Our rehabilitation clinic fits people who have lost their left hand, and our own workshop builds the devices for our trial patients.
They need a fluid-driven left hand prosthesis with five fingers that closes gently round uneven things.

1. We will build 20 a year.
2. Grips: thumb-and-index pinch, three-finger grip, hook, fist and pointing index. Fingers must settle round an object by themselves.
3. One fingertip holds 0.5 kg. The four fingers together carry 110 N in a hook grip, with the handle close to the palm.
4. In a pinch, every joint that takes part turns at 90 degrees a second. A full fist may take 2 s.
5. A closed grip must hold with the drive off, and if the power fails.
6. Mass: 410 g with its fluid, without battery and glove.
7. Length: at most 210 mm from the floor of the wrist socket to the longest straight fingertip. The palm, over everything that stands out of it except the thumb, is at most 50 mm deep.
8. It fits our quick-disconnect sockets: 36 mm bore, mouth 10.6 mm above the floor, catch groove 6.2 mm above the floor and 36.8 mm across. On the floor stand twelve teeth, 3 mm wide and 2.3 mm high, with their rounded tips on a 33.5 mm circle. The other hand takes it off without tools.
9. The wearer turns the hand on the wrist in steps of 20 degrees or finer; each holds 0.5 Nm.
10. Supply: 7.4 V, at most 22 W. Power and two electrode signals come through a four-ring coaxial plug.
11. The wearer must feel how hard the index finger presses.
12. It works from 0 to 35 °C and is stored from -10 to 50 °C.
13. Worn fingertips are changed without opening the fluid system.
14. We have machining, grinding, welding, printing, sheet cutting, moulding presses and an electronics bench. Suppliers do casting, forging, stamping, heat treatment, coating, springs, gears and small fluid parts.

# The design

**What the grips ask of a joint**

I start with the hook. 110 N over four fingers is 27.5 N each. A handle close to the palm lies no farther out than the middle of the first finger bone, 21 mm from the knuckle on the longest finger, so the knuckle must hold 27.5 N × 21 mm = 0.58 Nm. The fingertip load is milder: 4.9 N at 84 mm is 0.41 Nm. Whatever straightens the finger works against both, so I aim for about 0.7 Nm.

The grips need two driven joints in the index finger, two in the middle finger, one each in ring and little finger, and two in the thumb (swing and flexion). That makes eight. Ring and little finger get a pinned middle joint, sprung by their silicone tips. All eight drives are the same module, so 20 hands use 160 of them.

A small cylinder on each joint is the obvious drive. On a 10 mm lever it needs 14 mm of stroke, so with piston and ends it is some 25 mm long, and its rod seal wets the hand and adds friction. A bellows on the back of the hinge is 16 mm long and has no sliding seal. With 12 mm working diameter and 10.2 mm lever, 6 bar gives 0.6 N/mm² × 113 mm² × 10.2 mm = 0.69 Nm.

**One pump, and a grip that stays shut**

A full bend takes 113 mm² × 10.2 mm × π/2 = 1.8 ml. A pinch moves four joints through 90 degrees in a second, which is 7.2 ml/s or 0.43 l/min. All eight take 14.5 ml.

A reversible pump for each finger group would need no valves. But a gear pump leaks when it stands, so the grip would fade with the drive off. One pump in the forearm socket would take 40 g of motor out of the hand, but oil would then have to cross a coupling that is parted every day. So one gear pump sits in the palm with five normally closed valves: index, middle, thumb swing, thumb flexion, and ring with little finger. Joints on one valve share their pressure. When one meets the object, the other keeps closing, and the finger wraps by itself.

The pump has two 42CrMo4 gears of module 0.5, 12 teeth, 4 mm wide, about 70 mm³ a turn. For 0.5 l/min they turn at about 7,100 rpm, and somewhat faster to make up for leakage. At 6 bar that is 5 W of oil power from a 19 W motor, which leaves room for drag in the oil.

Each valve shuts a 0.9 mm orifice with a rubber ball and a 0.47 N spring. A finger that is forced open lifts it at 0.47 N / 0.64 mm² = 7.4 bar over the tank, which protects the bellows.

**A tank that breathes**

The bellows take 14.5 ml out of a sealed palm. A 5 ml air cushion at 2.3 bar absolute would fall to 2.3 × 5 / 19.5 = 0.6 bar, and the pump would starve. I put a nitrile diaphragm between the oil and 0.5 g of R236fa. Part of this stays liquid, so its pressure follows warmth and not volume. The price is a tank pressure that climbs to 4.4 bar absolute at 40 °C. A relief valve limits the pump to 6.5 bar over the tank, and a safety valve opens the tank at 7 bar.

The palm is two aluminium shells, the front in 7075 and the back in 6061. At 20 a year I mill them from solid, which also avoids the porosity of castings in thin walls. At 7 bar on about 2,900 mm² inside the seal the lid pulls with 2,030 N, or 250 N on each of eight M2 screws. The pump lies across the palm, under a row of valves on a drilled manifold. A printed PA12 guard keeps the diaphragm off wires and plugs.

**Hinges and bellows**

Fork and tongue are milled in 7075 and turn on a 2 mm coiled pin. The end plates straddle the hinge halves and lean on a buttress of each, so the bellows' thrust (90 N at 8 bar) doesn't rest on the plates' legs alone. The nitrile bellows has five folds, 3 mm deep. Two cords run through the hollow axle and round its inner valleys, because the oil would otherwise bow it away from the hinge. A flanged stud clamps each end wall, and the oil presses that wall tighter.

A rubber sleeve pulls the joint back with up to 0.08 Nm, and the reversed pump sucks it straight. The bars are 6.5 × 3.2 mm. At a pin hole their section modulus is 10 mm³, so 0.69 Nm gives 69 MPa.

**The wrist**

Twenty 3 mm balls lock into the socket's groove, held out by a hardened ring. Lifting the ring 1.6 mm against 6 to 9 N lets them sink 0.45 mm. Three ball plungers drop into 24 cones, which gives steps of 15 degrees. At 16 N each on a 10.8 mm radius they hold 0.52 Nm before friction.

**Wires, hoses, feeling**

Wires enter the oil only on solid pins sealed in glass, since a stranded wire would lead oil out. A film sensor under the index pad drives a coin vibration motor behind the side panel. Hoses of 2.5 mm run over the back of the hand, and from hinge to hinge along the two long fingers.

**Building and mending it**

Joints are built aside, while their fittings can be reached all round, and then pinned to bars and tips. Fingers go onto the knuckle bar; pump and valves onto the manifold. The back shell takes feedthroughs, board, manifold and guard, then the lid with its diaphragm. Knuckle bar, thumb and wrist follow from outside. Two spring pins hold each index, middle or thumb tip core, and two hold the whole bar of the ring or little finger. The sensor's plug is outside the tank.

**Check against the brief**

- Volume and grips: met. No piece needs a production line, and the five valves give all five grips.
- Fingertip 0.5 kg: the knuckle's torque suffices, 0.41 + 0.08 = 0.49 Nm of 0.69. In index and middle finger the two joints share a pressure but need different torques, so the pose that they settle in is to be tested.
- Hook 110 N: not shown yet. Up to 21 mm out the knuckle joints need 0.58 + 0.08 = 0.66 Nm of 0.69, without the bellows' own stiffness. That has to be measured before release, and if it takes more than the 0.03 Nm left, the bellows must become wider. How the two joints of a long finger settle on their shared pressure under this load is to be tested. With the finger straight, the root's single screw sees 27.5 N × 38 mm / 2.9 mm = 360 N. Farther out the valves let go, at about 0.85 Nm.
- Speed: the flow suffices for the pinch, and a fist takes 14.5 / 8.3 = 1.7 s. To be tested at 0 °C, where the oil is thicker.
- Holding without power: missed. The springs shut the valves, but at 6 bar over the tank only 0.47 - 0.38 = 0.09 N is left to press each ball on its seat, so a long hold may leak. Neither that leak nor a jerk past 0.85 Nm may drop a carried load, so the valves need stronger springs, and the hoses and fittings a rating above their 10 bar: with the tank at 40 °C, today's springs already let 3.4 + 7.4 = 10.8 bar into them. The springs' force has to be worked out with the coils' pull and the bellows' strength. Oil can still pass between two joints on one valve, so a finger can shift its shape.
- Mass: missed. I estimate about 500 g with oil, a fifth over. Pressure-tight shells and a steel wrist lock are part of that. Moving the motor out would save only 40 g of the 90, so I ask the clinic: can its trial patients wear 500 g and what thicker bars and hinges and stronger root fixings will add, or shall I first redesign shells and wrist?
- Length: met, 188 mm of the 210 mm allowed. Depth: met, 42 mm of 50 mm over the lug screws, with a hose loop reaching about as far back.
- Socket fit: to be tested. Cage and collar are turned 0.04 to 0.08 mm under the bore's 36 mm, since at its own size they could jam in it. Release without tools: to be tested, since the ring's rim offers the fingers only a narrow edge; if they slip, it must be widened or knurled. Wrist steps: met, 15 degrees where 20 are allowed. Their hold is open: 0.52 Nm is only 4% over the 0.5 Nm asked, and plunger springs can vary by more. Friction adds to it, so the torque has to be measured, and stronger plungers fitted if it falls short.
- Power: to be checked at 7.4 V with the stronger springs, which may raise each valve's hold by (22 - 21.5) / 5 = 0.1 W at most. The pump is held to 2.6 A, 19.2 W, five valves hold on 1.5 W, and electronics and vibration motor take about 0.8 W. That makes 21.5 W, with little to spare, so the valves pull in before the pump starts. The wrist contact has the four rings for power and electrode signals; its fit to the clinic's coaxial plug is to be tested.
- Felt grip force: provided, to be tested with wearers.
- Temperature: to be tested. The diaphragm sweeps about 18 ml; bellows, warm oil and liquid gas use about 17.
- Fingertip change: met, with the joint unpressurised, since one of the two pins also holds an end plate.

Two weak spots remain. A straight finger pushed backward at its tip begins to yield at its pin holes from about 30 N, by estimate, because I kept bars and hinges slim. A wearer who catches a stumble on the fingertips pushes harder, so both must become thicker there. The root's single screw sees 30 N × (84 + 17) mm / 2.9 mm = 1,045 N at that push, so its fixing must become stronger too; by how much has to be worked out for all three, and it adds weight. The bellows' life is unproven and needs a cycling test.

I haven't yet put the stronger springs, hoses, fittings and root fixings and the thicker bars and hinges into the model that follows, and no patient should wear the hand before all of them are in.

design.py (build123d, millimetres) builds the pieces and their assembly, and ends with product, the parts list, where each made piece names the folder of its shop programs. Its other words: bodies: what moves as one, the first standing still; joins: how the copies of a body hold; joints: a tree, each at 0 in the pose drawn; after: joints that move first; holds_by: the pair that keeps a setting, or hand, or load; stops: copies that meet at the end of a range; couples: gears, screws, belts and cables; followers: pushed along until they touch; springs: their two ends; cables: drawn only; order: each copy with the way it comes from, and how far; show: about six seconds of the product at work; stands: false if it is held, hung or bolted down; mounted: what a wall, door or bench holds; flexes: a piece that bends as the hinge; part_of: the larger machine; carries: the load of its use; yearly: how many are made in a year; spec: the ratings, loads, sizes and flows of such a product; drives: what moves each axis; tools: tool points with their payload; tolerances: datums, sizes and fits that matter, by piece. Part 1 of 3:

FILE: design.py
"""A left electrohydraulic hand prosthesis with eight bellows joints, five valves and one gear pump."""
import functools
import math

from build123d import *


# ---- Joint module. Its frame: axle along x, link along z, back of the finger toward +y.
POSE = 20  # every powered joint rests bent by this much
FLEXION = 90
BAR_W, BAR_T, BAR_CORNER = 6.5, 3.2, 1.5
HINGE_W, HINGE_T, HALF_L = 10, 4, 11
BAR_Y = (BAR_T - HINGE_T) / 2  # the bars lie flush with the palm side of the hinges
SHOULDER = 2.1  # the fork's cheeks butt on the tongue's shoulders here when straight
TONGUE_W, FORK_GAP = 6, 6.1
STOP_H, STOP_W, STOP_Z = 3.4, 0.4, (3, 6)  # cheeks and shoulders rise on both sides of the bellows, and give the stop 2.5 of lever
SOCKET_FROM, SOCKET_W, SOCKET_R = 3.5, 6.56, 1.05
AXLE_D, AXLE_L, AXLE_RUN, AXLE_WALL = 2, 12, 2.1, 0.35
PIN_D, PIN_L, PIN_Z, PIN_WALL = 1.5, 12, 7.8, 0.3
BAR_PIN_Z = 5.2  # this pin holds the bar's end down, 5.8 from the socket's mouth
LEG_T, LEG_GAP, LEG_OUT, LEG_TOP, LEG_PLAY = 3.2, 8.8, 12.6, 5.4, 0.08
BUTTRESS_H, BUTTRESS_R, GUSSET_TOP, GUSSET_R = 5, 1.05, 7.6, 1  # an end plate leans on its hinge half's buttress, 5.4 from its pin
LEVER = 10.2  # axle to the bellows' axis
BELLOWS_D, BELLOWS_L, BELLOWS_T = 12, 16, 0.8  # the oil works on the folds' mean diameter
FOLDS, FOLD_DEEP, FOLD_SHIFT = 5, 3, 0.6  # crests lie so far behind the axis and valleys before it: the back has 52 of wall for the 41 of a full bend
CREST, VALLEY = (BELLOWS_D + FOLD_DEEP) / 2, (BELLOWS_D - FOLD_DEEP) / 2  # radii in the middle of the wall
FOLD_PITCH = (BELLOWS_L - BELLOWS_T) / (2 * FOLDS - 1)  # from a crest to the next valley
CORD_D, SADDLE_D, SADDLE_BORE, SADDLE_LEG = 0.4, 0.9, 0.5, 3  # a tube on each cord lies in the valley and beside the crests
EYELET_D, EYELET_DEEP, EYELET_BORE, EYELET_R, EYELET_EDGE = 3.8, 1.05, 1.1, 1, 0.3  # its throat is narrower than the axle's bore
PORT_Y, PLATE_D, FOLD_ROOM = LEVER + FOLD_SHIFT, 2 * CREST + BELLOWS_T, 0.2  # plates and sleeves are round and as full as the crests
PLATE_IN, PLATE_OUT = BELLOWS_L / 2, PIN_Z + LEG_T / 2
BUTTRESS_Z = PLATE_OUT + LEG_PLAY / 2
STUD_D, STUD_PITCH, STUD_FLANGE_D, STUD_FLANGE_T, STUD_NECK_D, STUD_NECK_L = 5, 0.5, 8, 0.6, 5.8, 0.6  # the neck leaves the end wall three quarters of its thickness
NUT_AF, NUT_T, PORT_D, GASKET_T = 7, 1.2, 3, 0.4
STUD_TOP, STUD_RUNOUT = PLATE_OUT + NUT_T, PLATE_IN + 1
PORT_Z = STUD_TOP + GASKET_T
SLEEVE_T, SLEEVE_HOOK, SLEEVE_SLIT, SLEEVE_NOTCH, BUTTONHOLE_D, CORD_NOTCH = 0.8, 0.2, 5.2, 7.8, 8.1, (7.4, 4.8)
WINDOW_R, WINDOW_Y = 12, 13.4
SLEEVE_PARTING, APRON_L, APRON_OUT = PORT_Y + 0.3, 21, 12
HOSE_D, HOSE_BORE = 2.5, 1.5
BARB_D, BARB_L, FITTING_D, FITTING_H, COLLAR_H, FITTING_BORE = 1.6, 3.5, 4.6, 4, 1.5, 1
RIDGE_D, RIDGE_L = 2, 1.6  # a barb's cone stretches the hose's bore by a third, and its edge holds the hose on
STEM, LONG_STEM = 3.5, 6.2  # each leaves one diameter of thread engaged
WORKING_BAR, PEAK_BAR = 6, 8

# ---- Fingers: root screw (x, z), fan toward the little finger's side
AXLE_Y, ROOT_L = -8, 14
ROOT_TAIL, ROOT_CORNER, SEAT_CORNER = 2.9, 1.1, 1.05  # a root's square end stands on the end of its seat
ROOTS = {"index": (-31.7, 89.5, 1), "middle": (-12.2, 90, 0.5), "ring": (11, 90, -3), "little": (33, 79, 8)}
ROOT_Y = dict.fromkeys(ROOTS, AXLE_Y) | {"little": AXLE_Y + 1}  # the little finger's seat hangs on the end of the knuckle bar, and has a thicker floor
INDEX_L, MIDDLE_L = 36, 42
OUTER_L, RING_BEND, LITTLE_BEND = 28, 60, 44  # to the passive joints, and how these rest
PASSIVE_W, PASSIVE_GAP, PASSIVE_REACH, PASSIVE_RUN, PASSIVE_PIN_L = 3, 3.1, 3.6, 1.6, 6
PASSIVE_BACK, PASSIVE_ON, PASSIVE_HEEL = 30, 10, 0.6  # a load opens them as far as the heel lets it
RING_CORE_L, LITTLE_CORE_L = 38, 24
INDEX_CORE = (23, 33, 10)  # knee, bend, length beyond the knee
MIDDLE_CORE = (22, 36, 16)
THUMB_CORE = (42, 34, 26)
# Tips: sections (z, y, tilt, half width, half depth), and how far the dome stands beyond the last one
INDEX_TIP = ([(14.5, 3, 0, 7.8, 7.6), (20, 1.4, 8, 7.4, 6.8), (25.5, -2, 22, 6.8, 6), (31, -6, 32, 6.2, 5.4)], 6)
MIDDLE_TIP = ([(13, 2.5, 0, 8.2, 7.6), (19.5, 0.8, 10, 7.8, 7.2), (26.5, -3.8, 28, 7.6, 7), (34.5, -10, 40, 7, 6.6)], 7.5)
RING_TIP = ([(13, 2.8, 0, 8.6, 8), (21, 1.8, 8, 8, 7.2), (30, -3.2, 35, 7.4, 7), (38.5, -14, 58, 6.6, 6.6), (46.5, -31.5, 68, 5.5, 5.3)], 6.5)
LITTLE_TIP = ([(13, 6, 0, 9.2, 10.6), (21.5, 4.6, 6, 8.4, 9.6), (30, 0.5, 24, 7.6, 8), (38.5, -7, 42, 7.4, 7.2), (44, -15.5, 52, 7, 6)], 6.5)
THUMB_TIP = ([(19, 7.4, 0, 8, 11.6), (30, 5.6, 2, 8, 10), (43.5, 1, 18, 8, 8.2), (54, -7.4, 34, 7, 7), (63, -14, 36, 5.5, 5)], 6.5)
SENSOR_W, SENSOR_T, SENSOR_TAIL = 5, 0.3, HALF_L + 0.6

# ---- Thumb
THUMB_AT, THUMB_RISE, THUMB_L = (-30.5, -12.5, 34.6), 21, 20
BRACKET_Z, BRACKET_END, BRACKET_KNEES, BRACKET_SEAT_TOP = (23, 29.4), 15.5, (-20, -15.4), 29.8
BRACKET_SCREWS, BRACKET_SINK, LOW_SCREW_Z = (-11, 12), 4.6, 26.2

# ---- Palm, in the hand's frame: z up the wrist's axis, the palm facing -y
PALM_T, PARTING, FLOOR = 30, -6, 2
FRONT, BACK = -PALM_T / 2, PALM_T / 2
LEFT, RIGHT, BOTTOM, TOP, LIP_TOP = -35.5, 37.5, 22.5, 80, 86
SHOULDER_X, SHOULDER_Z = 25, 69.5  # the corner that is cut away under the little finger
OUTLINE = [(LEFT, 46.5), (-14.5, 37.5), (-14.5, BOTTOM), (RIGHT, BOTTOM), (RIGHT, SHOULDER_Z), (SHOULDER_X, TOP), (-33, TOP), (LEFT, 77.5)]
HEEL_R, NOTCH_R = 5, 3.1
TOP_LIP = [(-33, TOP), (SHOULDER_X, TOP), (17.9, LIP_TOP), (-27, LIP_TOP)]
THUMB_LIP = [(LEFT, 46.5), (LEFT, 45), (-17.8, 37.6), (-14.5, 31), (-10, 31), (-10, 40)]
LEFT_BEVEL, TOP_BEVEL, LOW_BEVEL, EDGE_BEVEL, SHOULDER_BEVEL = (8, 3.5), (8, 1.8), (7.5, 2), 3, 2  # width, depth
BACK_BEVEL, BACK_EDGE, EDGE_BREAK = (4, 8), 1.5, 0.2  # the back shell's other edges are broken, so that they cut neither hand nor glove
TANK_LOW = 29.8
TANK = [(-32.9, 77.4), (-32.9, 63.4), (-29.3, 60.9), (-29.3, 47.5), (-8.3, 38.3), (-8.3, TANK_LOW), (31.5, TANK_LOW), (31.5, 71.1), (24, 77.4)]
TANK_R, TANK_EDGE, RUBBER = 3.1, 0.4, 0.8  # the diaphragm rolls over the tank's edge
LIP_W, LIP_DEEP, GROOVE_W, GROOVE_DEEP, BEAD_W, BEAD_H = 0.4, 0.65, 1.5, 1.3, 0.9, 1.6  # the diaphragm's bead lies behind a lip, squeezed by a fifth
GAS_FROM, GAS_Y, GAS_FLOOR, GAS_LEFT = 31.2, -11, -13.4, -27.5  # the gas room is shallower under the left bevel
DISH_GAP, DISH_Y, DISH_FLOOR = 0.2, -10.6, -11.3  # as it lies at 20 C with the fingers at rest
GUARD_HIGH, GUARD_LOW, GUARD_T = -3.8, 0.5, 1  # its back at the valves and at the board; all wires lie behind it
GUARD_RAMPS, GUARD_GAP, GUARD_HOLE, GUARD_PITCH = (56, 42.5), 0.3, 2.2, 4.5  # it rises from here, left and right of the pump
GUARD_LEGS, LEG_D, SCREWED_LEG_D, LEG_FOOT = [(-25.5, GUARD_LOW, 50), (28.5, GUARD_HIGH, 67)], 3, 5.9, 2
SHELL_SCREWS = [(-32.7, 50), (-32.7, 58.5), (-11.7, 33.5), (21, 25.9), (34.8, 31.5), (34.8, 66.5)]
SHELL_SEAT, SHELL_SPOT, SHELL_TAPPED, SHELL_DRILLED = 6.5, 4.2, 4.2, 4.9
POSTS, POST_W, POST_TOP, POST_Z, POST_TAPPED, POST_DRILLED = (-16.5, 3), 4.6, 84.6, 82.3, 5.7, 6.4  # they carry the shells' top screws through the knuckle bar
KNUCKLE_Y, KNUCKLE_SCREWS, KNUCKLE_Z, KNUCKLE_SPOT = -12, (-23.1, -4.6, 13.9), 83, 6.2
KNUCKLE_PLAY, KNUCKLE_LEAD = 0.05, 0.3  # in the slot between the two shells
KNUCKLE = [(-33, TOP), (SHOULDER_X, TOP), (35.8, 70.93), (35.8, 80.5), (13.5, 92.4), (-35, 92.4), (-35, 78)]
RIB, RIB_T = [(-33, TOP), (-29.5, TOP), (-27, LIP_TOP), (17.9, LIP_TOP), (20.4, TOP), (24, TOP), (24, TOP - 1), (-33, TOP - 1)], 5  # takes the knuckle screws
FILL_X, OIL_Y, FILL_SPOT, FILL_SEAT = 26, 3, 6, 3.4  # the safety valve closes the fill port
GAS_PORT_Y, GAS_TAPPED, SEPTUM_D, SEPTUM_L, SEPTUM_SEAT, SEPTUM_SCREW_L, GAS_WAY = -9.8, 5, 2.5, 2.8, 7, 4, 0.8  # the charging needle stops at the narrow way
PANEL_Y, PANEL_Z, PANEL_T, PANEL_R = (-2.5, 7), (31, 69), 0.5, 0.8
BAY_Y, BAY_Z, BAY_DEEP = (-1.5, 6), (36.5, 62.5), 3.2  # under the panel: radio, vibration motor, feedthrough
BAY_MID = sum(BAY_Y) / 2
RADIO_Z, BUZZER_Z, SIDE_FEED_Z, FEED_AT = 41.5, 50.5, 58.5, (9, 4.2)
FEED_D, FEED_FLANGE, FEED_PIN_OUT = 5, 0.5, 1
SUPPLY_PINS, SIGNAL_PINS = (4, 0.8, 2.4, 6.3), (8, 0.35, 3, 2.8)  # how many, how thick, on what circle, through how long a body
SENSOR_SOCKET, SENSOR_SOCKET_Y, SENSOR_PLUG, SENSOR_PLUG_FROM = (4, 2.2, 3.5), 6.3, (3, 1.4, 4.5), 1  # in a slot behind the side panel
PADS = [(-21.8, 92.4, 0, 4.6), (-0.7, 92.4, 0, 6.2), (21.6, 88.08, 28.09, 5.7)]  # x, z, slope, half length
PAD_H, PAD_ROUND, PAD_STRIP = 4.4, 3.6, 1.5

# ---- Wrist
FLANGE_D, FLANGE_Z, FLANGE_EDGE, NECK_D, NECK_FROM = 40, 19.8, 0.4, 37, 16
LUG_W, LUG_T, LUG_TOP, LUG_FRONT, LUG_LEAD, LUG_CORNER = 8, 3, 29.6, -14.5, 0.5, 0.6
LUG_SHIM, LUG_TAPPED, LUG_DRILLED = 0.5, 8, 9  # the shim is chosen in steps of 0.1 to fill the gap at the back lug
FRONT_LUG_Z = 25.6  # this screw's thread passes 0.8 under the groove of the diaphragm's bead
RING_D, RING_Z, RING_WEB = 39, (13.4, 17), 1
RELEASE = NECK_FROM - RING_Z[0] - RING_WEB  # the ring lifts so far, and takes its race from behind the balls
RACE_D, RING_BORE, RING_FOOT, RAMP_Z, RAMP = 30.7, 28.6, 4.9, 5.7, 35  # the ramp drives the balls out again
COLLAR_Z, COLLAR_PIN_Z, COLLAR_PINS, COLLAR_PIN_L, COLLAR_PIN_HOLE, PIN_WINDOW = (7.95, 10.6), 12, (10, 190), 8, 8.5, 3.4  # the pins pass through windows in the ring
RING_SPRINGS, RING_SPRING_CIRCLE, RING_SPRING_SEAT = (30, 150, 270), 32.6, 21.5
RING_SPRING_D, RING_SPRING_WIRE, RING_SPRING_FREE, RING_SPRING_COILS = 2.5, 0.3, 10, 10  # together 6 N locked, 9 N lifted
SPIGOT_D, SPIGOT_END, CONTACT_D, CONTACT_TOP, PLUG_ROOM_D, LOOP_ROOM_D, LOOP_ROOM_Z = 16, 0.3, 11, 9.8, 14, 27.4, 18
WRIST_PLUG, WRIST_PLUG_Z, WRIST_PLUG_PITCH = (7.6, 3.4, 5), 8.6, 1.5
CAGE_D, CAGE_H, CAGE_BORE, CAGE_WEB, CAGE_RECESS = 36, 7.8, 31, (2.9, 4.8), 30
DOGS, DOG_W, DOG_TIP, DOG_H = 12, 3.1, 16.8, 2.4  # notches that take the teeth of the socket's coupling
BALLS, BALL_D, BALL_CIRCLE, BALL_Z, BALL_START = 20, 3, 33.8, 6.2, 6  # the balls lock into the socket's ring
BALL_TRAVEL, BALL_PLAY = 0.45, 0.05  # released, they sink below the cage's outside
DETENTS, DETENT_D, DETENT_CIRCLE, PLUNGER_ANGLES = 24, 2.6, 21.6, (90, 210, 330)
CLIP_GROOVE, CLIP_T, CLIP_LUG, THRUST_D, THRUST_T = 15.2, 1, 3.7, 22, 0.3  # DIN 471 16 x 1 on a shim DIN 988 16 x 22

# ---- Valves and manifold. A valve's frame: z out of the manifold's face.
VALVES, VALVE_PITCH, VALVE_X0, VALVE_Z = 5, 10.2, -26.5, 70.4
VALVE_X = [VALVE_X0 + k * VALVE_PITCH for k in range(VALVES)]
MANIFOLD_X, MANIFOLD_Y, MANIFOLD_Z = (-32.3, 19.5), (0.5, BACK - FLOOR), (63.7, 75)
ORIFICE, SEAT_DEEP = 0.9, 6.5
GALLERY_Y, GALLERY_Z, GALLERY_D, GALLERY_TAPPED = 5.7, VALVE_Z - 1.8, 2.5, 3.8  # it cuts the chambers' sides, and passes 0.6 clear of the orifices' edges
OUTLET_TAPPED, OUTLET_DRILLED = 4.55, 5.3
RELIEF_X, RELIEF_H, RELIEF_TAPPED, RELIEF_DRILLED, RELIEF_WAY = VALVE_X0 + VALVE_PITCH / 2, 6, 3.9, 4.7, 1.5
PACK_Z, PACK_SCREWS, PACK_PINS, PACK_PIN_L, PACK_PIN_OUT = 66.2, (-11.2, 9.2), (-21.4, -1), 4, 1.2  # they fix the manifold to the tank's floor
VALVE_D, VALVE_L, VALVE_FLANGE, VALVE_THREAD, POLE_D, CAN_BORE, CAN_END, CAN_FOOT = 10, 9.8, 1.2, 6, 5, 9, 1, 0.6
CAN_SKIN, POLE_TOP, SLOT_W, SLOT_DEEP, LEAD_Z, LEAD_D = 0.4, 9.35, 1.1, 0.8, 3, 1.2
SEAT_BALL_D, SEAT_BALL_OUT, SEAT_BALL_GRIP = 1.5, 0.45, 1.4  # a rubber ball in the plunger's nose shuts the orifice
GUIDE_D, PLUNGER_D, POLE_FACE, STROKE = 4, 3.9, 4.5, 0.3  # 2 N of pull against 0.5 N of spring and 0.45 N of oil
NECK_WALL, NECK_Z, VENT_D, VENT_Z, CROSS_VENT_D, CROSS_VENT_Z = 0.35, (3.7, 5), 1.1, -4.3, 1, -4.2
SPRING_D, SPRING_WIRE, SPRING_POCKET, SPRING_FREE, SPRING_COILS = 1.6, 0.2, 4, 5.6, 14  # a finger that is forced open lifts its plunger at 7.5 bar over the tank
SEAL_DEEP, VALVE_SEAL_D, PORT_SEAL_D, VALVE_TAPPED = 0.8, 8.2, 5.2, 4.2  # O-rings of 1 mm cord are squeezed by a fifth

# ---- Pump. Its frame: z along the motor's shaft, from the motor's face.
PUMP_D, PUMP_BODY_L, COVER_T, MOTOR_D, MOTOR_L = 21, 8, 4.5, 20, 27.5
PUMP_FLAT = 10  # from the axis: body and cover hang 0.5 clear of the tank's floor, so that only the manifold seats there
SHAFT_D, SHAFT_FLAT, IDLER_PIN = 25.4 / 8, 1.2, 3  # a 1/8 inch motor shaft, its flat so far from the axis
DRIVE_BORE, DRIVE_FLAT = 3.2, SHAFT_FLAT + 0.03  # the gear slips onto the shaft, and floats between the pocket's floor and the cover
IDLER_BORE, IDLER_SEAT, IDLER_ROOM = IDLER_PIN + 0.03, IDLER_PIN - 0.02, IDLER_PIN + 0.05
PUMP_Y, PUMP_Z, MOTOR_TAGS = 2.5, 53, [(5, 3), (5, -3)]
MODULE, TEETH, PRESSURE_ANGLE, BACKLASH, GEAR_W, GEAR_PLAY, TIP_PLAY = 0.5, 12, 25, 0.04, 4, 0.03, 0.04  # 70 mm3 a turn
GEAR_CENTRES, POCKET_D = MODULE * TEETH, MODULE * (TEETH + 2)
GEAR_D = POCKET_D - 2 * TIP_PLAY
PUMP_PORT, BOLT_CIRCLE, PILOT_D, PILOT_DEEP = (GALLERY_Y - PUMP_Y, -GEAR_CENTRES / 2), 15, 6, 1.2
EAR_SCREWS = [(PUMP_PORT[0] + side * 3.2, 12.5) for side in (-1, 1)]
EAR_TOP, EAR_W, STRAINER_D, STRAINER_T = 22.5, 10.6, 3.4, 1.5

# ---- Controller
BOARD_AT, BOARD_L, BOARD_W, BOARD_T, BOARD_R = (11.6, 9.7, 36.7), 38.6, 13.4, 1, 2.8
BOARD_HOLES, BOARD_TAPPED, BOARD_DRILLED = [(-16.5, -3.8), (16.5, -3.8)], 3.8, 4.5
SOCKETS = {"motor": (-8.3, -3.75), "battery": (7.6, -3.15), "valves": (-2.8, 3.3), "signals": (11.4, 3.3)}
FLAT_PITCH, FLAT_EXIT, FLAT_WIRE = 1.2, (2.6, 0.9), 0.7  # Molex Pico-EZmate, 3 A, for motor and battery: 1.6 high when mated; its AWG 28 wires leave along the board, and warm by 5 K in the oil
WAYS = {"motor": 2, "battery": 3, "valves": VALVES + 1, "signals": 10}  # no two plugs are alike; the battery's middle way is empty, so that the motor's plug can't reach both poles
UPRIGHT_PITCH, UPRIGHT_H, THIN_WIRE = 1, 6.3, 0.5  # JST SH, mated, for valves and signals
BOARD_SCREWS = [(BOARD_AT[0] + u, BOARD_AT[2] + v) for u, v in BOARD_HOLES]
TANK_FLOOR = [*TANK[:5], (-2.4, 34.4), (-2.4, TANK_LOW), (25.6, TANK_LOW), (25.6, 35.7), (31.5, 35.7), *TANK[7:]]  # leaves two ledges for the board, clear of the parts and vias on its back

LOW, MID = (Align.CENTER, Align.CENTER, Align.MIN), Align.CENTER
CUT = Mode.SUBTRACT
TO_FRONT, TO_BACK, UP, DOWN, TO_RIGHT, TO_LEFT = (0, -1, 0), (0, 1, 0), (0, 0, 1), (0, 0, -1), (1, 0, 0), (-1, 0, 0)


def at_y(y):
    """A plane square to y, with x and z as its axes; it looks toward -y."""
    return Plane.XZ.offset(-y)


def polar(radius, angle):
    return radius * math.cos(math.radians(angle)), radius * math.sin(math.radians(angle))


def bore(start, way, d, deep, point=False):
    """Takes a hole out of the piece in hand; with point, it ends in a drill's cone."""
    with Locations(Plane(start, z_dir=way)):
        Cylinder(d / 2, deep, align=LOW, mode=CUT)
    if point:
        with Locations(Plane(start, z_dir=way).offset(deep)):
            Cone(d / 2, 0, 0.3 * d, align=LOW, mode=CUT)


def tapped(start, way, d, pitch, thread, deep):
    """A blind tapped hole: the thread at its major diameter, and the core hole beyond it."""
    bore(start, way, d, thread)
    bore(start, way, round(d - pitch, 2), deep, point=True)


def slab(x, y, z, mode=Mode.ADD):
    with Locations((x[0], y[0], z[0])):
        Box(x[1] - x[0], y[1] - y[0], z[1] - z[0], align=Align.MIN, mode=mode)


def shape(plane, points, radius=0, grow=0):
    """A sketch through points; radius rounds every corner, or those that a dict names."""
    with BuildSketch(plane) as sketch:
        area = sum(a[0] * b[1] - a[1] * b[0] for a, b in zip(points, points[1:] + points[:1]))
        Polygon(*(points if area > 0 else points[::-1]), align=None)
        for corner, r in (radius if isinstance(radius, dict) else dict.fromkeys(points, radius)).items():
            if r:
                fillet(sketch.vertices().sort_by_distance(corner)[0], r)
        if grow:
            offset(amount=grow)
    return sketch.sketch


def turned(profile):
    """A solid of revolution about z through (radius, z) points."""
    with BuildPart() as piece:
        revolve(shape(Plane.XZ, profile), Axis.Z)
    return piece.part


# ======== Joint module
def hinge_side(fork, length):
    """A hinge half seen from the side, with its stop and its buttress. A tongue is round about the axle, so that no corner of it swings into the bellows."""
    r = HINGE_T / 2
    foot, toe = (r, BUTTRESS_Z), (r, STOP_Z[1])
    back = [(STOP_H, STOP_Z[0]), toe, foot, (BUTTRESS_H, BUTTRESS_Z), (BUTTRESS_H, length), (-r, length)]
    knuckle = [(-r, -SHOULDER), (STOP_H, -SHOULDER)] if fork else [(-r, 0), (r, 0), (r, SHOULDER), (STOP_H, SHOULDER)]
    outline = shape(Plane.XY, knuckle + back, {foot: BUTTRESS_R} | ({knuckle[0]: r} if fork else {}))
    with BuildSketch(Plane.YZ) as side:
        add(outline)
        if not fork:
            Circle(r)
    return side.sketch


def hinge_half(fork, socket=True, length=HALF_L):
    crest = HINGE_W / 2 - STOP_W
    cradle = [(-TONGUE_W / 2, HINGE_T / 2), (TONGUE_W / 2, HINGE_T / 2), (crest, STOP_H), (crest, BUTTRESS_H), (-crest, BUTTRESS_H), (-crest, STOP_H)]
    with BuildPart() as half:
        extrude(hinge_side(fork, length), HINGE_W / 2, both=True)
        extrude(shape(Plane.XY.offset(STOP_Z[1]), cradle), -HALF_L, mode=CUT)  # the bellows lies between the two stops
        knuckle = (-HINGE_T, HINGE_T), (-HINGE_T, SHOULDER)
        if fork:
            slab((-FORK_GAP / 2, FORK_GAP / 2), *knuckle, CUT)
        else:
            slab((TONGUE_W / 2, HINGE_W), *knuckle, CUT)
            slab((-HINGE_W, -TONGUE_W / 2), *knuckle, CUT)
        if socket:
            with BuildSketch(at_y(BAR_Y + BAR_T / 2)):
                with Locations((0, SOCKET_FROM)):
                    RectangleRounded(SOCKET_W, HALF_L, SOCKET_R, align=(MID, Align.MIN))
            extrude(amount=BAR_T, mode=CUT)
            bore((-HINGE_W, BAR_Y, BAR_PIN_Z), (1, 0, 0), PIN_D, 2 * HINGE_W)
        with Locations(*[(side * (LEG_GAP / 2 + 1), 0, PIN_Z) for side in (-1, 1)]):  # notches for the end plate's legs
            Box(2, 2 * BUTTRESS_H, LEG_T + LEG_PLAY, mode=CUT)
        bore((-HINGE_W, 0, 0), (1, 0, 0), AXLE_D if fork else AXLE_RUN, 2 * HINGE_W)
        bore((-HINGE_W, BAR_Y, PIN_Z), (1, 0, 0), PIN_D, 2 * HINGE_W)
    return half.part


def make_hinge_fork():
    return hinge_half(fork=True)


def make_hinge_tongue():
    return hinge_half(fork=False)


def make_thumb_link():
    """The swing joint's tongue and the flexion joint's fork in one, a quarter turn apart."""
    tongue = hinge_half(False, False, THUMB_L - BUTTRESS_Z)
    fork = hinge_half(True, False, THUMB_L - BUTTRESS_Z)
    with BuildPart() as link:
        add(tongue)
        add(fork.moved(Pos(0, 0, THUMB_L) * Rot(0, 0, 90) * Rot(0, 180, 0)))
    return link.part


def make_end_plate():
    """The oil presses it against the buttress, so that its legs and their pin carry only 45 N each at the peak."""
    inside, arch = (LEG_GAP + LEG_PLAY) / 2, HINGE_T / 2 + BUTTRESS_R
    gate = [(-inside, -HINGE_T), (inside, -HINGE_T), (inside, arch), (-inside, arch)]
    between_legs = shape(Plane.XY, gate, dict.fromkeys(gate[2:], BUTTRESS_R))
    with BuildPart() as seat:
        with Locations((0, PORT_Y, PLATE_IN - LEG_T)):
            Cylinder(PLATE_D / 2 + FOLD_ROOM, LEG_T, align=LOW)
        fillet(seat.edges().group_by(Axis.Z)[-1], GUSSET_R)
    with BuildPart() as plate:
        with BuildSketch(Plane.XY.offset(PLATE_IN)):
            with Locations((0, PORT_Y)):
                Circle(PLATE_D / 2)
        extrude(amount=PLATE_OUT - PLATE_IN)
        slab((-LEG_OUT / 2, LEG_OUT / 2), (-HINGE_T / 2, GUSSET_TOP), (PLATE_OUT - LEG_T, PLATE_OUT))
        extrude(between_legs, HALF_L, mode=CUT)
        add(seat.part, mode=CUT)  # the legs run up beside the last fold as gussets, and fade out in its fillet
        bore((0, PORT_Y, PLATE_IN), (0, 0, 1), STUD_D + 0.1, LEG_T)
        bore((-LEG_OUT, BAR_Y, PIN_Z), (1, 0, 0), PIN_D, 2 * LEG_OUT)
    return plate.part


EYELET_L = EYELET_DEEP + EYELET_R


def make_cord_eyelet():
    """Pressed onto an end of the axle, against the fork. The cords leave over its polished bell mouth, on a radius of three times their thickness, and touch no edge."""
    with BuildPart() as eyelet:
        Cylinder(EYELET_D / 2, EYELET_L, align=LOW)
        fillet(eyelet.edges().group_by(Axis.Z)[-1], EYELET_EDGE)
        bore((0, 0, 0), UP, EYELET_BORE, EYELET_L)
        fillet(eyelet.edges().group_by(Axis.Z)[-1].sort_by(SortBy.RADIUS)[0], EYELET_R)
        bore((0, 0, 0), UP, AXLE_D, EYELET_DEEP)
    return eyelet.part


def stud_profile():
    r, neck, flange, seat = STUD_D / 2, STUD_NECK_D / 2, STUD_FLANGE_D / 2, PLATE_IN - STUD_NECK_L
    return [(PORT_D / 2, STUD_TOP), (r - 0.2, STUD_TOP), (r, STUD_TOP - 0.2), (r, PLATE_IN), (neck, PLATE_IN), (neck, seat),
            (flange - 0.15, seat), (flange, seat - 0.15), (flange, seat - STUD_FLANGE_T), (PORT_D / 2, seat - STUD_FLANGE_T)]


def make_port_stud():
    """Its flange lies inside the bellows; a nut draws it up until its neck meets the end plate, and so clamps the end wall. The oil presses that wall tighter."""
    return turned(stud_profile())


FLIP = Rot(0, 180, 0)  # turns a hinge half, plate or root toward the wrist
ENDS = [Rot(-POSE / 2, 0, 0) * FLIP, Rot(POSE / 2, 0, 0)]  # the two hinge halves, seen from the middle of the bellows


def half_fold(side, valley):
    """From the middle of a crest or valley, at z = 0, out to its flat flank."""
    radius, sign = (VALLEY if valley else CREST) + side * BELLOWS_T / 2, -1 if valley else 1
    high = (FOLD_PITCH + sign * side * BELLOWS_T) / 2
    with BuildPart() as fold:
        with BuildSketch(Plane.XZ):
            with BuildLine():
                Polyline((radius - sign * high, high), (0, high), (0, 0), (radius, 0))
                RadiusArc((radius, 0), (radius - sign * high, high), -sign * high)
            make_face()
        revolve(axis=Axis.Z)
    return fold.part


def fold_frames():
    """Each crest and valley is widened by a wedge, and so takes its share of the bend: the frames in the middle of the wedges, and how far behind their edges the ports' axis lies."""
    count = 2 * FOLDS - 1
    turn = POSE / count
    edge = FOLD_PITCH * sum(polar(1, POSE / 2 - k * turn)[0] - polar(1, POSE / 2)[0] for k in range(1, FOLDS)) / polar(1, POSE / 2)[1]
    here, frames = Rot(-POSE / 2, 0, 0) * Pos(0, edge, (1 - FOLDS) * FOLD_PITCH), []
    for _ in range(count):
        frames.append(here * Rot(turn / 2, 0, 0))
        here = here * Rot(turn, 0, 0) * Pos(0, 0, FOLD_PITCH)
    return frames, PORT_Y - edge, turn


FOLD_FRAMES, FOLD_Y, FOLD_TURN = fold_frames()
TIED = (FOLDS - 2, FOLDS)  # the two inner valleys


def fold_centre(k):
    """The oil lifts the folds off the arc between the plates, until the cords hold the middle as far from the axle as in the straight joint."""
    lift = PLATE_IN * math.tan(math.radians(POSE / 4)) * (1 - abs(k - FOLDS + 1) // 2 * 2 / (FOLDS - 1))
    return Pos(0, FOLD_Y + lift - k % 2 * 2 * FOLD_SHIFT, 0)


@functools.cache
def bellows_skin(side):
    """What the bellows' outer (1) or inner (-1) face encloses."""
    halves = [half_fold(side, valley) for valley in (False, True)]
    with BuildPart() as skin:
        for k, frame in enumerate(FOLD_FRAMES):
            before, behind = [frame * Rot(sign * FOLD_TURN / 2, 0, 0) * fold_centre(k) for sign in (-1, 1)]
            add(halves[k % 2].moved(before * FLIP))
            with BuildSketch(Plane(before)):
                Circle((VALLEY if k % 2 else CREST) + side * BELLOWS_T / 2)
            revolve(axis=Axis.X.located(frame), revolution_arc=FOLD_TURN)
            add(halves[k % 2].moved(behind))
    return skin.part


def make_bellows():
    # Nitrile on a polyester knit, its valleys bound with thread, so that it lengthens and doesn't swell; drawn as one wall
    outer, inner = bellows_skin(1), bellows_skin(-1)
    with BuildPart() as bellows:
        add(outer)
        add(inner, mode=CUT)
        with Locations(*[end * Pos(0, PORT_Y, PLATE_IN) for end in ENDS]):
            Cylinder(STUD_NECK_D / 2, 2 * BELLOWS_T + 0.2, mode=CUT)
    return bellows.part


SADDLE_R = VALLEY + (BELLOWS_T + SADDLE_D) / 2


def make_cord_saddle():
    """A length of tube, as it lies round the back of a valley."""
    with BuildPart() as saddle:
        with BuildSketch(Plane.XZ):
            with Locations((SADDLE_R, 0)):
                Circle(SADDLE_D / 2)
                Circle(SADDLE_BORE / 2, mode=CUT)
        revolve(axis=Axis.Z, revolution_arc=180)
        extrude(saddle.faces().filter_by(GeomType.PLANE), SADDLE_LEG)
    return saddle.part


def sleeve_tube(radius, reach):
    with BuildPart() as tube:
        with BuildSketch(Plane(Rot(-POSE / 2, 0, 0) * Pos(0, PORT_Y, 0))):
            Circle(radius)
        revolve(axis=Axis.X, revolution_arc=POSE)
        with Locations(*[end * Pos(0, PORT_Y, 0) for end in ENDS]):
            Cylinder(radius, reach, align=LOW)
    return tube.part


SLEEVE_END = PLATE_OUT - SLEEVE_HOOK  # its end walls are drawn into the plates that they pull on


def make_return_sleeve():
    """A rubber hood, buttoned over the nuts of both end plates. Its two sides are bonded to the bellows' middle crest, so that they keep 8 mm of lever in a full bend.
    It draws the bent joint back to its rest with up to 0.08 N m; the pump's suction adds 0.09 N m, and straightens it."""
    outer, inner = sleeve_tube(PLATE_D / 2 + SLEEVE_T, SLEEVE_END + SLEEVE_T), sleeve_tube(PLATE_D / 2, SLEEVE_END)
    notch = PLATE_OUT - LEG_T - 0.4
    with BuildPart() as sleeve:
        add(outer)
        add(inner, mode=CUT)
        with Locations(*ENDS):
            with Locations((0, PORT_Y, SLEEVE_END)):
                Cylinder(BUTTONHOLE_D / 2, SLEEVE_T, align=LOW, mode=CUT)
            with Locations((0, 0, notch)):  # room for the plates' legs
                Box(2 * PLATE_D, SLEEVE_NOTCH, SLEEVE_END - notch, align=(MID, Align.MIN, Align.MIN), mode=CUT)
                Box(2 * PLATE_D, LEG_TOP, BELLOWS_L, align=(MID, Align.MIN, Align.MIN), mode=CUT)
        Box(2 * SLEEVE_SLIT, LEG_TOP, 2 * PLATE_IN, align=(MID, Align.MIN, MID), mode=CUT)
        Box(2 * PLATE_D, *CORD_NOTCH, align=(MID, Align.MIN, MID), mode=CUT)
        with Locations((0, WINDOW_Y + WINDOW_R, 0)):  # open on its back, where the joint stretches most
            Cylinder(WINDOW_R, 2 * PLATE_D, rotation=(0, 90, 0), mode=CUT)
    return sleeve.part


def make_thumb_cover():
    """The swing joint's sleeve, with an apron that shields the hose below it."""
    sleeve, apron = make_return_sleeve(), [(-APRON_OUT, -APRON_L / 2), (-APRON_OUT, APRON_L / 2), (-PLATE_D / 2 - 0.5, APRON_L / 2), (-PLATE_D / 2 - 0.5, -APRON_L / 2)]
    with BuildPart() as cover:
        add(sleeve)
        extrude(shape(at_y(SLEEVE_PARTING), apron, dict.fromkeys(apron[:2], 2)), SLEEVE_T)
    return cover.part


# ======== Bars and cores
def bar_plan(start, end, ends):
    """A bar seen from the palm, with the corner radii of its two ends."""
    points = [(-BAR_W / 2, start), (BAR_W / 2, start), (BAR_W / 2, end), (-BAR_W / 2, end)]
    return shape(at_y(BAR_Y), points, dict(zip(points, (ends[0], ends[0], ends[1], ends[1]))))


SOCKET_PINS = (BAR_PIN_Z, PIN_Z)


def pin_holes(*heights):
    for z in heights:
        bore((-BAR_W, BAR_Y, z), (1, 0, 0), PIN_D, 2 * BAR_W)


ROOT_STEP = HALF_L + 0.1


def make_finger_root():
    """As thick as the hinge round its screw, and as thin as a bar in the socket."""
    plan = bar_plan(SOCKET_FROM, ROOT_L + ROOT_TAIL, (BAR_CORNER, ROOT_CORNER))
    with BuildPart() as root:
        extrude(plan.moved(Pos(0, -BAR_Y, 0)), HINGE_T / 2, both=True)
        slab((-BAR_W, BAR_W), (BAR_Y + BAR_T / 2, HINGE_T), (0, ROOT_STEP), CUT)
        bore((0, -HINGE_T, ROOT_L), (0, 1, 0), 3, 2 * HINGE_T)
        pin_holes(*SOCKET_PINS)
    return root.part


def finger_bar(length):
    with BuildPart() as bar:
        extrude(bar_plan(SOCKET_FROM, length - SOCKET_FROM, (BAR_CORNER, BAR_CORNER)), BAR_T / 2, both=True)
        pin_holes(*SOCKET_PINS, *[length - z for z in SOCKET_PINS])
    return bar.part


def make_index_bar():
    return finger_bar(INDEX_L)


def make_middle_bar():
    return finger_bar(MIDDLE_L)


def core_side(knee, bend, length, thick=BAR_T, shift=0, start=SOCKET_FROM):
    """A bent strip seen from the side; shift moves it toward the back."""
    lean = math.tan(math.radians(bend / 2))
    faces = []
    for y in (shift - thick / 2, shift + thick / 2):
        dz, dy = polar(length + y * lean, bend)
        faces.append([(BAR_Y + y, start), (BAR_Y + y, knee + y * lean), (BAR_Y + y - dy, knee + y * lean + dz)])
    (_, inner, tip_in), (_, outer, tip_out) = faces
    radii = {inner: 4.6 + shift - thick / 2, outer: 4.6 + shift + thick / 2} | ({tip_in: 1.2, tip_out: 1.2} if thick == BAR_T else {})
    return shape(Plane.YZ, faces[0] + faces[1][::-1], radii)


def tip_core(sizes, hole=True):
    with BuildPart() as core:
        extrude(core_side(*sizes), BAR_W / 2, both=True)
        fillet(core.edges().filter_by(Axis.Y).group_by(Axis.Z)[0], BAR_CORNER)
        if hole:
            pin_holes(*SOCKET_PINS)
    return core.part


def make_index_core():
    return tip_core(INDEX_CORE)


def make_middle_core():
    return tip_core(MIDDLE_CORE)


def make_thumb_core():
    return tip_core(THUMB_CORE)


def make_outer_bar(whole=False):
    """The ring and little fingers' bar, forked for the passive joint. whole: without its slot and holes."""
    with BuildPart() as bar:
        extrude(bar_plan(SOCKET_FROM, OUTER_L, (BAR_CORNER, 0)), BAR_T / 2, both=True)
        with Locations((0, BAR_Y, OUTER_L)):
            Cylinder(BAR_T / 2, BAR_W, rotation=(0, 90, 0))
        if not whole:
            slab((-PASSIVE_GAP / 2, PASSIVE_GAP / 2), (-BAR_T, BAR_T), (OUTER_L - SHOULDER, OUTER_L + BAR_T), CUT)
            pin_holes(*SOCKET_PINS, OUTER_L)
    return bar.part


def passive_core(length, bend, whole=False):
    """The heel on its tongue meets the floor of the bar's slot when a load opens the joint."""
    r = BAR_T / 2
    corner = (r - PASSIVE_HEEL, -SHOULDER)
    tangent = polar(r, math.degrees(math.atan2(corner[1], corner[0]) - math.acos(r / math.hypot(*corner))))
    heel = shape(Plane(Rot(PASSIVE_BACK - bend, 0, 0) * Plane.YZ.location), [(0, 0), (r, 0), (r, -SHOULDER), corner, tangent])
    with BuildPart() as core:
        with BuildSketch(Plane.YZ):
            with Locations((0, length / 2)):
                SlotCenterToCenter(length, BAR_T, rotation=90)
        extrude(amount=BAR_W / 2, both=True)
        extrude(heel, PASSIVE_W / 2, both=True)
        if not whole:
            slab((PASSIVE_W / 2, BAR_W), (-BAR_T, BAR_T), (-BAR_T, PASSIVE_REACH), CUT)
            slab((-BAR_W, -PASSIVE_W / 2), (-BAR_T, BAR_T), (-BAR_T, PASSIVE_REACH), CUT)
            bore((-BAR_W, 0, 0), (1, 0, 0), PASSIVE_RUN, 2 * BAR_W)
    return core.part


def make_ring_core():
    return passive_core(RING_CORE_L, RING_BEND)


def make_little_core():
    return passive_core(LITTLE_CORE_L, LITTLE_BEND)


def passive(bend):
    return Pos(0, BAR_Y, OUTER_L) * Rot(bend, 0, 0)


def make_force_sensor():
    """A resistive film on the index core's pad side, whose tail stands out of the silicone with its two solder tabs."""
    knee, bend, length = INDEX_CORE
    with BuildPart() as film:
        extrude(core_side(knee, bend, length - 1.5, SENSOR_T, -(BAR_T + SENSOR_T) / 2, SENSOR_TAIL), SENSOR_W / 2, both=True)
    return film.part


# ======== Silicone tips
def tip_sections(rows, dome, count=20):
    """Sections at even steps along a smooth curve through the rows, closed by the dome."""
    ends = [[2 * a - b for a, b in zip(rows[0], rows[1])], *rows, [2 * a - b for a, b in zip(rows[-1], rows[-2])]]
    fine = []
    for p, q, r, s in zip(ends, ends[1:], ends[2:], ends[3:]):
        for t in (k / 40 for k in range(40)):
            fine.append([b + t * (c - a + t * (2 * a - 5 * b + 4 * c - d + t * (3 * (b - c) + d - a))) / 2 for a, b, c, d in zip(p, q, r, s)])
    z, y, tilt, wide, deep = rows[-1]
    for a in range(84):
        across, along = polar(1, a)
        dz, dy = polar(dome * along, tilt)
        fine.append([z + dz, y - dy, tilt, wide * across, deep * across])
    run = [0]
    for a, b in zip(fine, fine[1:]):
        run.append(run[-1] + math.hypot(b[0] - a[0], b[1] - a[1], b[3] - a[3]))
    return [min(zip(run, fine), key=lambda f: abs(f[0] - run[-1] * k / (count - 1)))[1] for k in range(count)]


def tip_skin(rows, dome):
    sections = []
    for z, y, tilt, wide, deep in tip_sections(rows, dome):
        plane = Plane(Pos(0, y, z) * Rot(tilt, 0, 0))
        points = [plane.from_local_coords((polar(wide, a)[0], polar(deep, a)[1])) for a in range(30, 390, 30)]
        sections.append(Wire([Edge.make_spline(points, periodic=True, parameters=list(range(13)))]))
    return Solid.make_loft(sections)


@functools.cache
def tip_insert(name):
    """What stands in a tip's mould; the passive hinges are taped over, so that they stay free."""
    if name in ("ring", "little"):
        bend, length = (RING_BEND, RING_CORE_L) if name == "ring" else (LITTLE_BEND, LITTLE_CORE_L)
        return make_outer_bar(True) + passive_core(length, bend, True).moved(passive(bend))
    core = tip_core({"index": INDEX_CORE, "middle": MIDDLE_CORE, "thumb": THUMB_CORE}[name], hole=False)
    return core + make_force_sensor() if name == "index" else core


TIPS = {"index": INDEX_TIP, "middle": MIDDLE_TIP, "ring": RING_TIP, "little": LITTLE_TIP, "thumb": THUMB_TIP}


def soft_tip(name):
    skin, insert = tip_skin(*TIPS[name]), tip_insert(name)
    with BuildPart() as tip:
        add(skin)
        add(insert, mode=CUT)
    return tip.part


def make_index_tip():
    return soft_tip("index")


def make_middle_tip():
    return soft_tip("middle")


def make_ring_tip():
    return soft_tip("ring")


def make_little_tip():
    return soft_tip("little")


def make_thumb_tip():
    return soft_tip("thumb")


# ======== Where the joints stand
BENT = Rot(POSE, 0, 0)
BASE = {name: Pos(x, ROOT_Y[name], z) * Rot(0, fan, 0) * Pos(0, 0, ROOT_L) for name, (x, z, fan) in ROOTS.items()}
SWING = Pos(*THUMB_AT) * Rot(0, THUMB_RISE - 90, 0)
FRAMES = {
    "index base": BASE["index"], "index middle": BASE["index"] * BENT * Pos(0, 0, INDEX_L),
    "middle base": BASE["middle"], "middle middle": BASE["middle"] * BENT * Pos(0, 0, MIDDLE_L),
    "ring base": BASE["ring"], "little base": BASE["little"],
    "thumb swing": SWING, "thumb flexion": SWING * BENT * Pos(0, 0, THUMB_L) * Rot(0, 0, 90),
}
NEAR = {name: frame * FLIP for name, frame in FRAMES.items()}
FAR = {name: frame * BENT for name, frame in FRAMES.items()}
MIDWAY = {name: frame * ENDS[1] for name, frame in FRAMES.items()}


def spot(frame, x=0, y=0, z=0):
    return [round(v, 4) for v in (frame * Pos(x, y, z)).position]


def way(frame, x=0, y=0, z=0):
    return [round(v, 6) for v in (frame * Pos(x, y, z)).position - frame.position]


def make_thumb_bracket():
    """A strip along the palm's lower edge, whose end rises into the swing joint's fork."""
    y = THUMB_AT[1] + BAR_Y
    corner = lambda x, z: tuple(spot(NEAR["thumb swing"], x, 0, z)[::2])
    low, high = corner(BAR_W / 2, SOCKET_FROM), corner(-BAR_W / 2, SOCKET_FROM)
    necks = corner(BAR_W / 2, HALF_L + 1.2), corner(-BAR_W / 2, HALF_L + 0.8)
    knees = list(zip(BRACKET_KNEES, BRACKET_Z))
    ends = [(BRACKET_END, level) for level in BRACKET_Z]
    radii = {low: BAR_CORNER, high: BAR_CORNER, necks[0]: 1.6, necks[1]: 1, knees[0]: 1, knees[1]: 2.1, ends[0]: 3, ends[1]: 3}
    with BuildPart() as bracket:
        extrude(shape(at_y(y), [low, necks[0], knees[0], *ends, knees[1], necks[1], high], radii), BAR_T / 2, both=True)
        for z in SOCKET_PINS:
            bore(spot(NEAR["thumb swing"], -BAR_W, BAR_Y, z), way(NEAR["thumb swing"], x=1), PIN_D, 2 * BAR_W)
        bore((0, y - BAR_T, FRONT_LUG_Z), (0, 1, 0), 3.2, 2 * BAR_T)
        with Locations(at_y(y - BAR_T / 2)):
            with Locations(*[(x, LOW_SCREW_Z) for x in BRACKET_SCREWS]):
                CounterSinkHole(1.1, BRACKET_SINK / 2, BAR_T, 90)
    return bracket.part


# ======== Palm
BRACKET_SEAT = THUMB_AT[1] + BAR_Y + BAR_T / 2
KNUCKLE_SEAT = FRONT + TOP_BEVEL[1]
HEEL = (RIGHT, BOTTOM)


def palm_outline(y, grow=0):
    return shape(at_y(y), OUTLINE, {HEEL: HEEL_R, OUTLINE[1]: NOTCH_R}, grow)


def tank(y, grow=0):
    return shape(at_y(y), TANK, TANK_R, grow)


def gas_room(y, grow=0):
    return shape(at_y(y), [(x, max(z, GAS_FROM)) for x, z in TANK], TANK_R, grow)


def deep_room(y, grow=0):
    """The gas room without its strip under the left bevel."""
    (x0, z0), (x1, z1) = TANK[3:5]
    left = [(GAS_LEFT, TANK[0][1]), (GAS_LEFT, z0 + (z1 - z0) * (GAS_LEFT - x0) / (x1 - x0))]
    return shape(at_y(y), left + [(x, max(z, GAS_FROM)) for x, z in TANK[4:]], TANK_R, grow)


def rim_band(start, wide):
    """A band in the parting face, all round the tank."""
    outer, inner = tank(PARTING, start + wide), tank(PARTING, start)
    return outer - inner


def bevel(a, b, face, wide, deep):
    """Takes a wedge off the edge from a to b (x, z) of the face at y = face; the metal lies left of that way."""
    start, run = Vector(a[0], face, a[1]), Vector(b[0] - a[0], 0, b[1] - a[1])
    along, into = run.normalized(), Vector(0, -math.copysign(1, face), 0)
    inward = Vector(-along.Z, 0, along.X)
    tip = start - along * 12
    corners = [tip + inward * wide * 1.5 - into * deep * 0.5, tip - inward * wide + into * deep * 2, tip - inward * wide - into * deep]
    add(Solid.extrude(Face(Wire.make_polygon(corners)), run + along * 24), mode=CUT)


def post(x, grow=0):
    """One of the front shell's posts, with a fillet to the top wall on each side; grown, its notch in the knuckle bar."""
    left, right, top = x - POST_W / 2 - grow, x + POST_W / 2 + grow, POST_TOP + grow
    feet, head = [(right, TOP), (left, TOP)], [(right, top), (left, top)]
    points = [(left - 3, TOP - 0.5), (right + 3, TOP - 0.5), (right + 3, TOP), feet[0], *head, feet[1], (left - 3, TOP)]
    return shape(at_y(PARTING), points, dict.fromkeys(feet, 1.6 + grow) | dict.fromkeys(head, 1.5 + grow))

def make_palm_front():
    """The gas side of the pressure vessel, with the lip that holds the knuckle bar."""
    with BuildPart() as shell:
        extrude(palm_outline(PARTING), PARTING - FRONT)
        heel = [e for e in shell.edges().group_by(Axis.Y)[0] if e.center().X > RIGHT - HEEL_R and e.center().Z < SHOULDER_Z - 5 or abs(e.center().Z - BOTTOM) < 0.01]
        chamfer(heel, EDGE_BEVEL)
        extrude(shape(at_y(KNUCKLE_Y), TOP_LIP), KNUCKLE_Y - FRONT)
        extrude(shape(at_y(BRACKET_SEAT), THUMB_LIP), BRACKET_SEAT - FRONT)
        bevel((LEFT, TOP), (LEFT, BOTTOM), FRONT, *LEFT_BEVEL)
        bevel((RIGHT, LIP_TOP), (LEFT, LIP_TOP), FRONT, *TOP_BEVEL)
        bevel((RIGHT, SHOULDER_Z), (SHOULDER_X, TOP), FRONT, SHOULDER_BEVEL, SHOULDER_BEVEL)
        bevel((0, BOTTOM), (RIGHT, BOTTOM), FRONT, *LOW_BEVEL)
        seat = [(-22, BOTTOM - 5), (BRACKET_END + 0.3, BOTTOM - 5), (BRACKET_END + 0.3, BRACKET_SEAT_TOP), (-22, BRACKET_SEAT_TOP)]
        extrude(shape(at_y(BRACKET_SEAT), seat, {seat[2]: 3.1}), 5, mode=CUT)
        extrude(tank(PARTING, LIP_W + GROOVE_W), LIP_DEEP, mode=CUT)
        extrude(rim_band(LIP_W, GROOVE_W), GROOVE_DEEP, dir=TO_FRONT, mode=CUT)
        extrude(gas_room(PARTING), PARTING - GAS_Y, mode=CUT)
        extrude(deep_room(GAS_Y), GAS_Y - GAS_FLOOR, mode=CUT)
        for x in POSTS:
            extrude(post(x), PARTING - KNUCKLE_Y)
            tapped((x, PARTING, POST_Z), (0, -1, 0), 2, 0.4, POST_TAPPED, POST_DRILLED)
        for x in KNUCKLE_SCREWS:
            bore((x, KNUCKLE_SEAT, KNUCKLE_Z), (0, -1, 0), KNUCKLE_SPOT, 3)
            bore((x, FRONT, KNUCKLE_Z), (0, 1, 0), 3.2, KNUCKLE_Y - FRONT)
        for x, z in SHELL_SCREWS:
            tapped((x, PARTING, z), (0, -1, 0), 2, 0.4, SHELL_TAPPED, SHELL_DRILLED)
        for x, z, d in [(0, FRONT_LUG_Z, 3), *[(x, LOW_SCREW_Z, 2) for x in BRACKET_SCREWS]]:
            bore((x, FRONT, z), (0, 1, 0), d, PARTING - FRONT)
        bore((FILL_X, GAS_PORT_Y, BOTTOM), (0, 0, 1), 3, GAS_TAPPED)
        bore((FILL_X, GAS_PORT_Y, BOTTOM), (0, 0, 1), SEPTUM_D, SEPTUM_SEAT)
        bore((FILL_X, GAS_PORT_Y, BOTTOM), (0, 0, 1), GAS_WAY, GAS_FROM - BOTTOM + 1)
    return shell.part


def make_palm_back():
    """The oil side of the pressure vessel: it holds pump, valves and controller"""
    floor = BACK - FLOOR
    with BuildPart() as tub:
        extrude(palm_outline(BACK), BACK - PARTING)
        chamfer(tub.edges().group_by(Axis.Y)[-1], BACK_EDGE)
        bevel((RIGHT, BOTTOM), (RIGHT, TOP), BACK, *BACK_BEVEL)
        extrude(shape(at_y(PARTING + RIB_T), RIB, dict.fromkeys(RIB[1:5], TANK_R)), RIB_T)
        extrude(tank(BOARD_AT[1]), BOARD_AT[1] - PARTING, mode=CUT)
        chamfer(tub.faces().sort_by(Axis.Y)[0].inner_wires().edges(), TANK_EDGE)
        extrude(shape(at_y(floor), TANK_FLOOR, dict.fromkeys(TANK_FLOOR, TANK_R) | {TANK_FLOOR[8]: 2.5, TANK_FLOOR[5]: 2.5}), floor - BOARD_AT[1], mode=CUT)
        for x, z in BOARD_SCREWS:
            bore((x, BOARD_AT[1], z), TO_BACK, 2, BOARD_TAPPED)
            bore((x, BOARD_AT[1], z), TO_BACK, 1.6, BOARD_DRILLED)
        for x, z in SHELL_SCREWS:
            bore((x, PARTING, z), (0, 1, 0), 2.2, PALM_T)
            bore((x, SHELL_SEAT, z), (0, 1, 0), SHELL_SPOT, PALM_T)
        for x in KNUCKLE_SCREWS:
            bore((x, PARTING, KNUCKLE_Z), (0, 1, 0), 3, RIB_T)
        for x in VALVE_X:
            bore((x, floor, VALVE_Z), (0, 1, 0), 3.1, FLOOR)
        for x in POSTS:
            bore((x, PARTING, POST_Z), (0, 1, 0), 2.2, RIB_T)
        for x in PACK_SCREWS:
            bore((x, floor, PACK_Z), (0, 1, 0), 2.2, FLOOR)
        for x in PACK_PINS:
            bore((x, floor, PACK_Z), (0, 1, 0), PIN_D + 0.1, PACK_PIN_OUT + 0.1)
        tapped((0, BACK, LOW_SCREW_Z), (0, -1, 0), 3, 0.5, LUG_TAPPED, LUG_DRILLED)
        bore((*FEED_AT, BOTTOM), UP, FEED_D, GAS_FROM - BOTTOM)
        bore((FILL_X, OIL_Y, BOTTOM), UP, FILL_SPOT, FILL_SEAT)
        bore((FILL_X, OIL_Y, BOTTOM), UP, PORT_D, GAS_FROM - BOTTOM)
        with BuildSketch(Plane.YZ.offset(RIGHT)):
            with Locations((BAY_MID, sum(BAY_Z) / 2)):
                RectangleRounded(BAY_Y[1] - BAY_Y[0], BAY_Z[1] - BAY_Z[0], 1.6)
            with Locations((BAY_MID, SIDE_FEED_Z)):  # for the sensor's socket
                Rectangle(BACK, SENSOR_SOCKET[0] + 0.1, align=(Align.MIN, MID))
        extrude(amount=-BAY_DEEP, mode=CUT)
        bore((RIGHT, BAY_MID, SIDE_FEED_Z), (-1, 0, 0), FEED_D, 7)
    return tub.part


def dish(inset):
    """What the diaphragm's gas face (inset 0) or its oil face encloses."""
    with BuildPart() as room:
        extrude(gas_room(PARTING, -DISH_GAP - inset), PARTING - DISH_Y - inset)
        extrude(deep_room(PARTING, -DISH_GAP - inset), PARTING - DISH_FLOOR - inset)
    return room.part


def make_diaphragm():
    """Parts the oil from the gas, and sweeps over 18 ml between the front shell and the guard; its bead seals the two shells"""
    start = LIP_W + (GROOVE_W - BEAD_W) / 2
    gas_face, oil_face = dish(0), dish(RUBBER)
    with BuildPart() as skin:
        extrude(rim_band(start, BEAD_W), BEAD_H, dir=TO_FRONT)
        fillet(skin.edges().group_by(Axis.Y)[0], 0.25)
        extrude(tank(PARTING, start + BEAD_W), RUBBER)
        add(gas_face)
        add(oil_face, mode=CUT)
    return skin.part


def guard_side(foot):
    """The guard seen from the side: low over the board, and from foot on a ramp of 45 degrees."""
    rise, mitre = GUARD_LOW - GUARD_HIGH, GUARD_T * math.tan(math.pi / 8)
    front = [(GUARD_LOW - GUARD_T, BOTTOM), (GUARD_LOW - GUARD_T, foot), (GUARD_HIGH - GUARD_T, foot + rise), (GUARD_HIGH - GUARD_T, TOP)]
    back = [(GUARD_HIGH, TOP), (GUARD_HIGH, foot + rise + mitre), (GUARD_LOW, foot + mitre), (GUARD_LOW, BOTTOM)]
    return shape(Plane.YZ.offset(MANIFOLD_X[1] + COVER_T + GUARD_GAP), front + back, {front[1]: 2, front[2]: 2 + GUARD_T, back[1]: 2, back[2]: 2 + GUARD_T})


def make_guard():
    """A sieve that keeps the diaphragm off the wires, plugs and strainer; the smooth valve cans and the pump stand through it"""
    rear, ahead = MANIFOLD_X[1] - PUMP_BODY_L - MOTOR_L - GUARD_GAP, MANIFOLD_X[1] + COVER_T + GUARD_GAP
    crown = math.sqrt((PUMP_D / 2 + GUARD_GAP) ** 2 - (PUMP_Y - GUARD_HIGH) ** 2)
    outline = shape(Plane.XY, TANK, TANK_R, -GUARD_GAP)
    with BuildPart() as guard:
        for foot, across in zip(GUARD_RAMPS, (LEFT, RIGHT)):
            extrude(guard_side(foot), across - ahead)
        with BuildSketch(at_y(BACK)):
            add(outline)
            with Locations((VALVE_X[2], VALVE_Z)):
                SlotCenterToCenter((VALVES - 1) * VALVE_PITCH, VALVE_D + 2 * GUARD_GAP, mode=CUT)
            with Locations((rear, PUMP_Z)):
                Rectangle(ahead - rear, 2 * crown, align=(Align.MIN, MID), mode=CUT)
            with Locations((ahead, PUMP_Z + BOLTS[1][1])):  # a tie bolt's head
                Rectangle(4 + GUARD_GAP, SHELL_SPOT + GUARD_GAP, mode=CUT)
            for centre, columns, rows in (((11.6, 35.5), 6, 2), ((-20.5, 50), 1, 3), ((28.8, 56), 1, 3)):
                with Locations(centre):
                    with GridLocations(GUARD_PITCH, GUARD_PITCH, columns, rows):
                        Circle(GUARD_HOLE / 2, mode=CUT)
        extrude(amount=PALM_T, mode=Mode.INTERSECT)
        for d, length in ((MOTOR_D, ahead - rear), (PUMP_D, ahead - rear - MOTOR_L)):
            bore((ahead, PUMP_Y, PUMP_Z), TO_LEFT, d + 2 * GUARD_GAP, length)
        for x, y, z in GUARD_LEGS:
            with Locations(Plane((x, y, z), z_dir=TO_BACK)):
                Cylinder(LEG_D / 2, BACK - FLOOR - y, align=LOW)
        for x, z in BOARD_SCREWS:
            with Locations(Plane((x, GUARD_LOW - GUARD_T, z), z_dir=TO_BACK)):
                Cylinder(SCREWED_LEG_D / 2, BOARD_AT[1] - BOARD_T - GUARD_LOW + GUARD_T, align=LOW)
            bore((x, BOARD_AT[1], z), TO_FRONT, 2.4, PALM_T)
            bore((x, BOARD_AT[1] - BOARD_T - LEG_FOOT, z), TO_FRONT, SHELL_SPOT, PALM_T)
    return guard.part
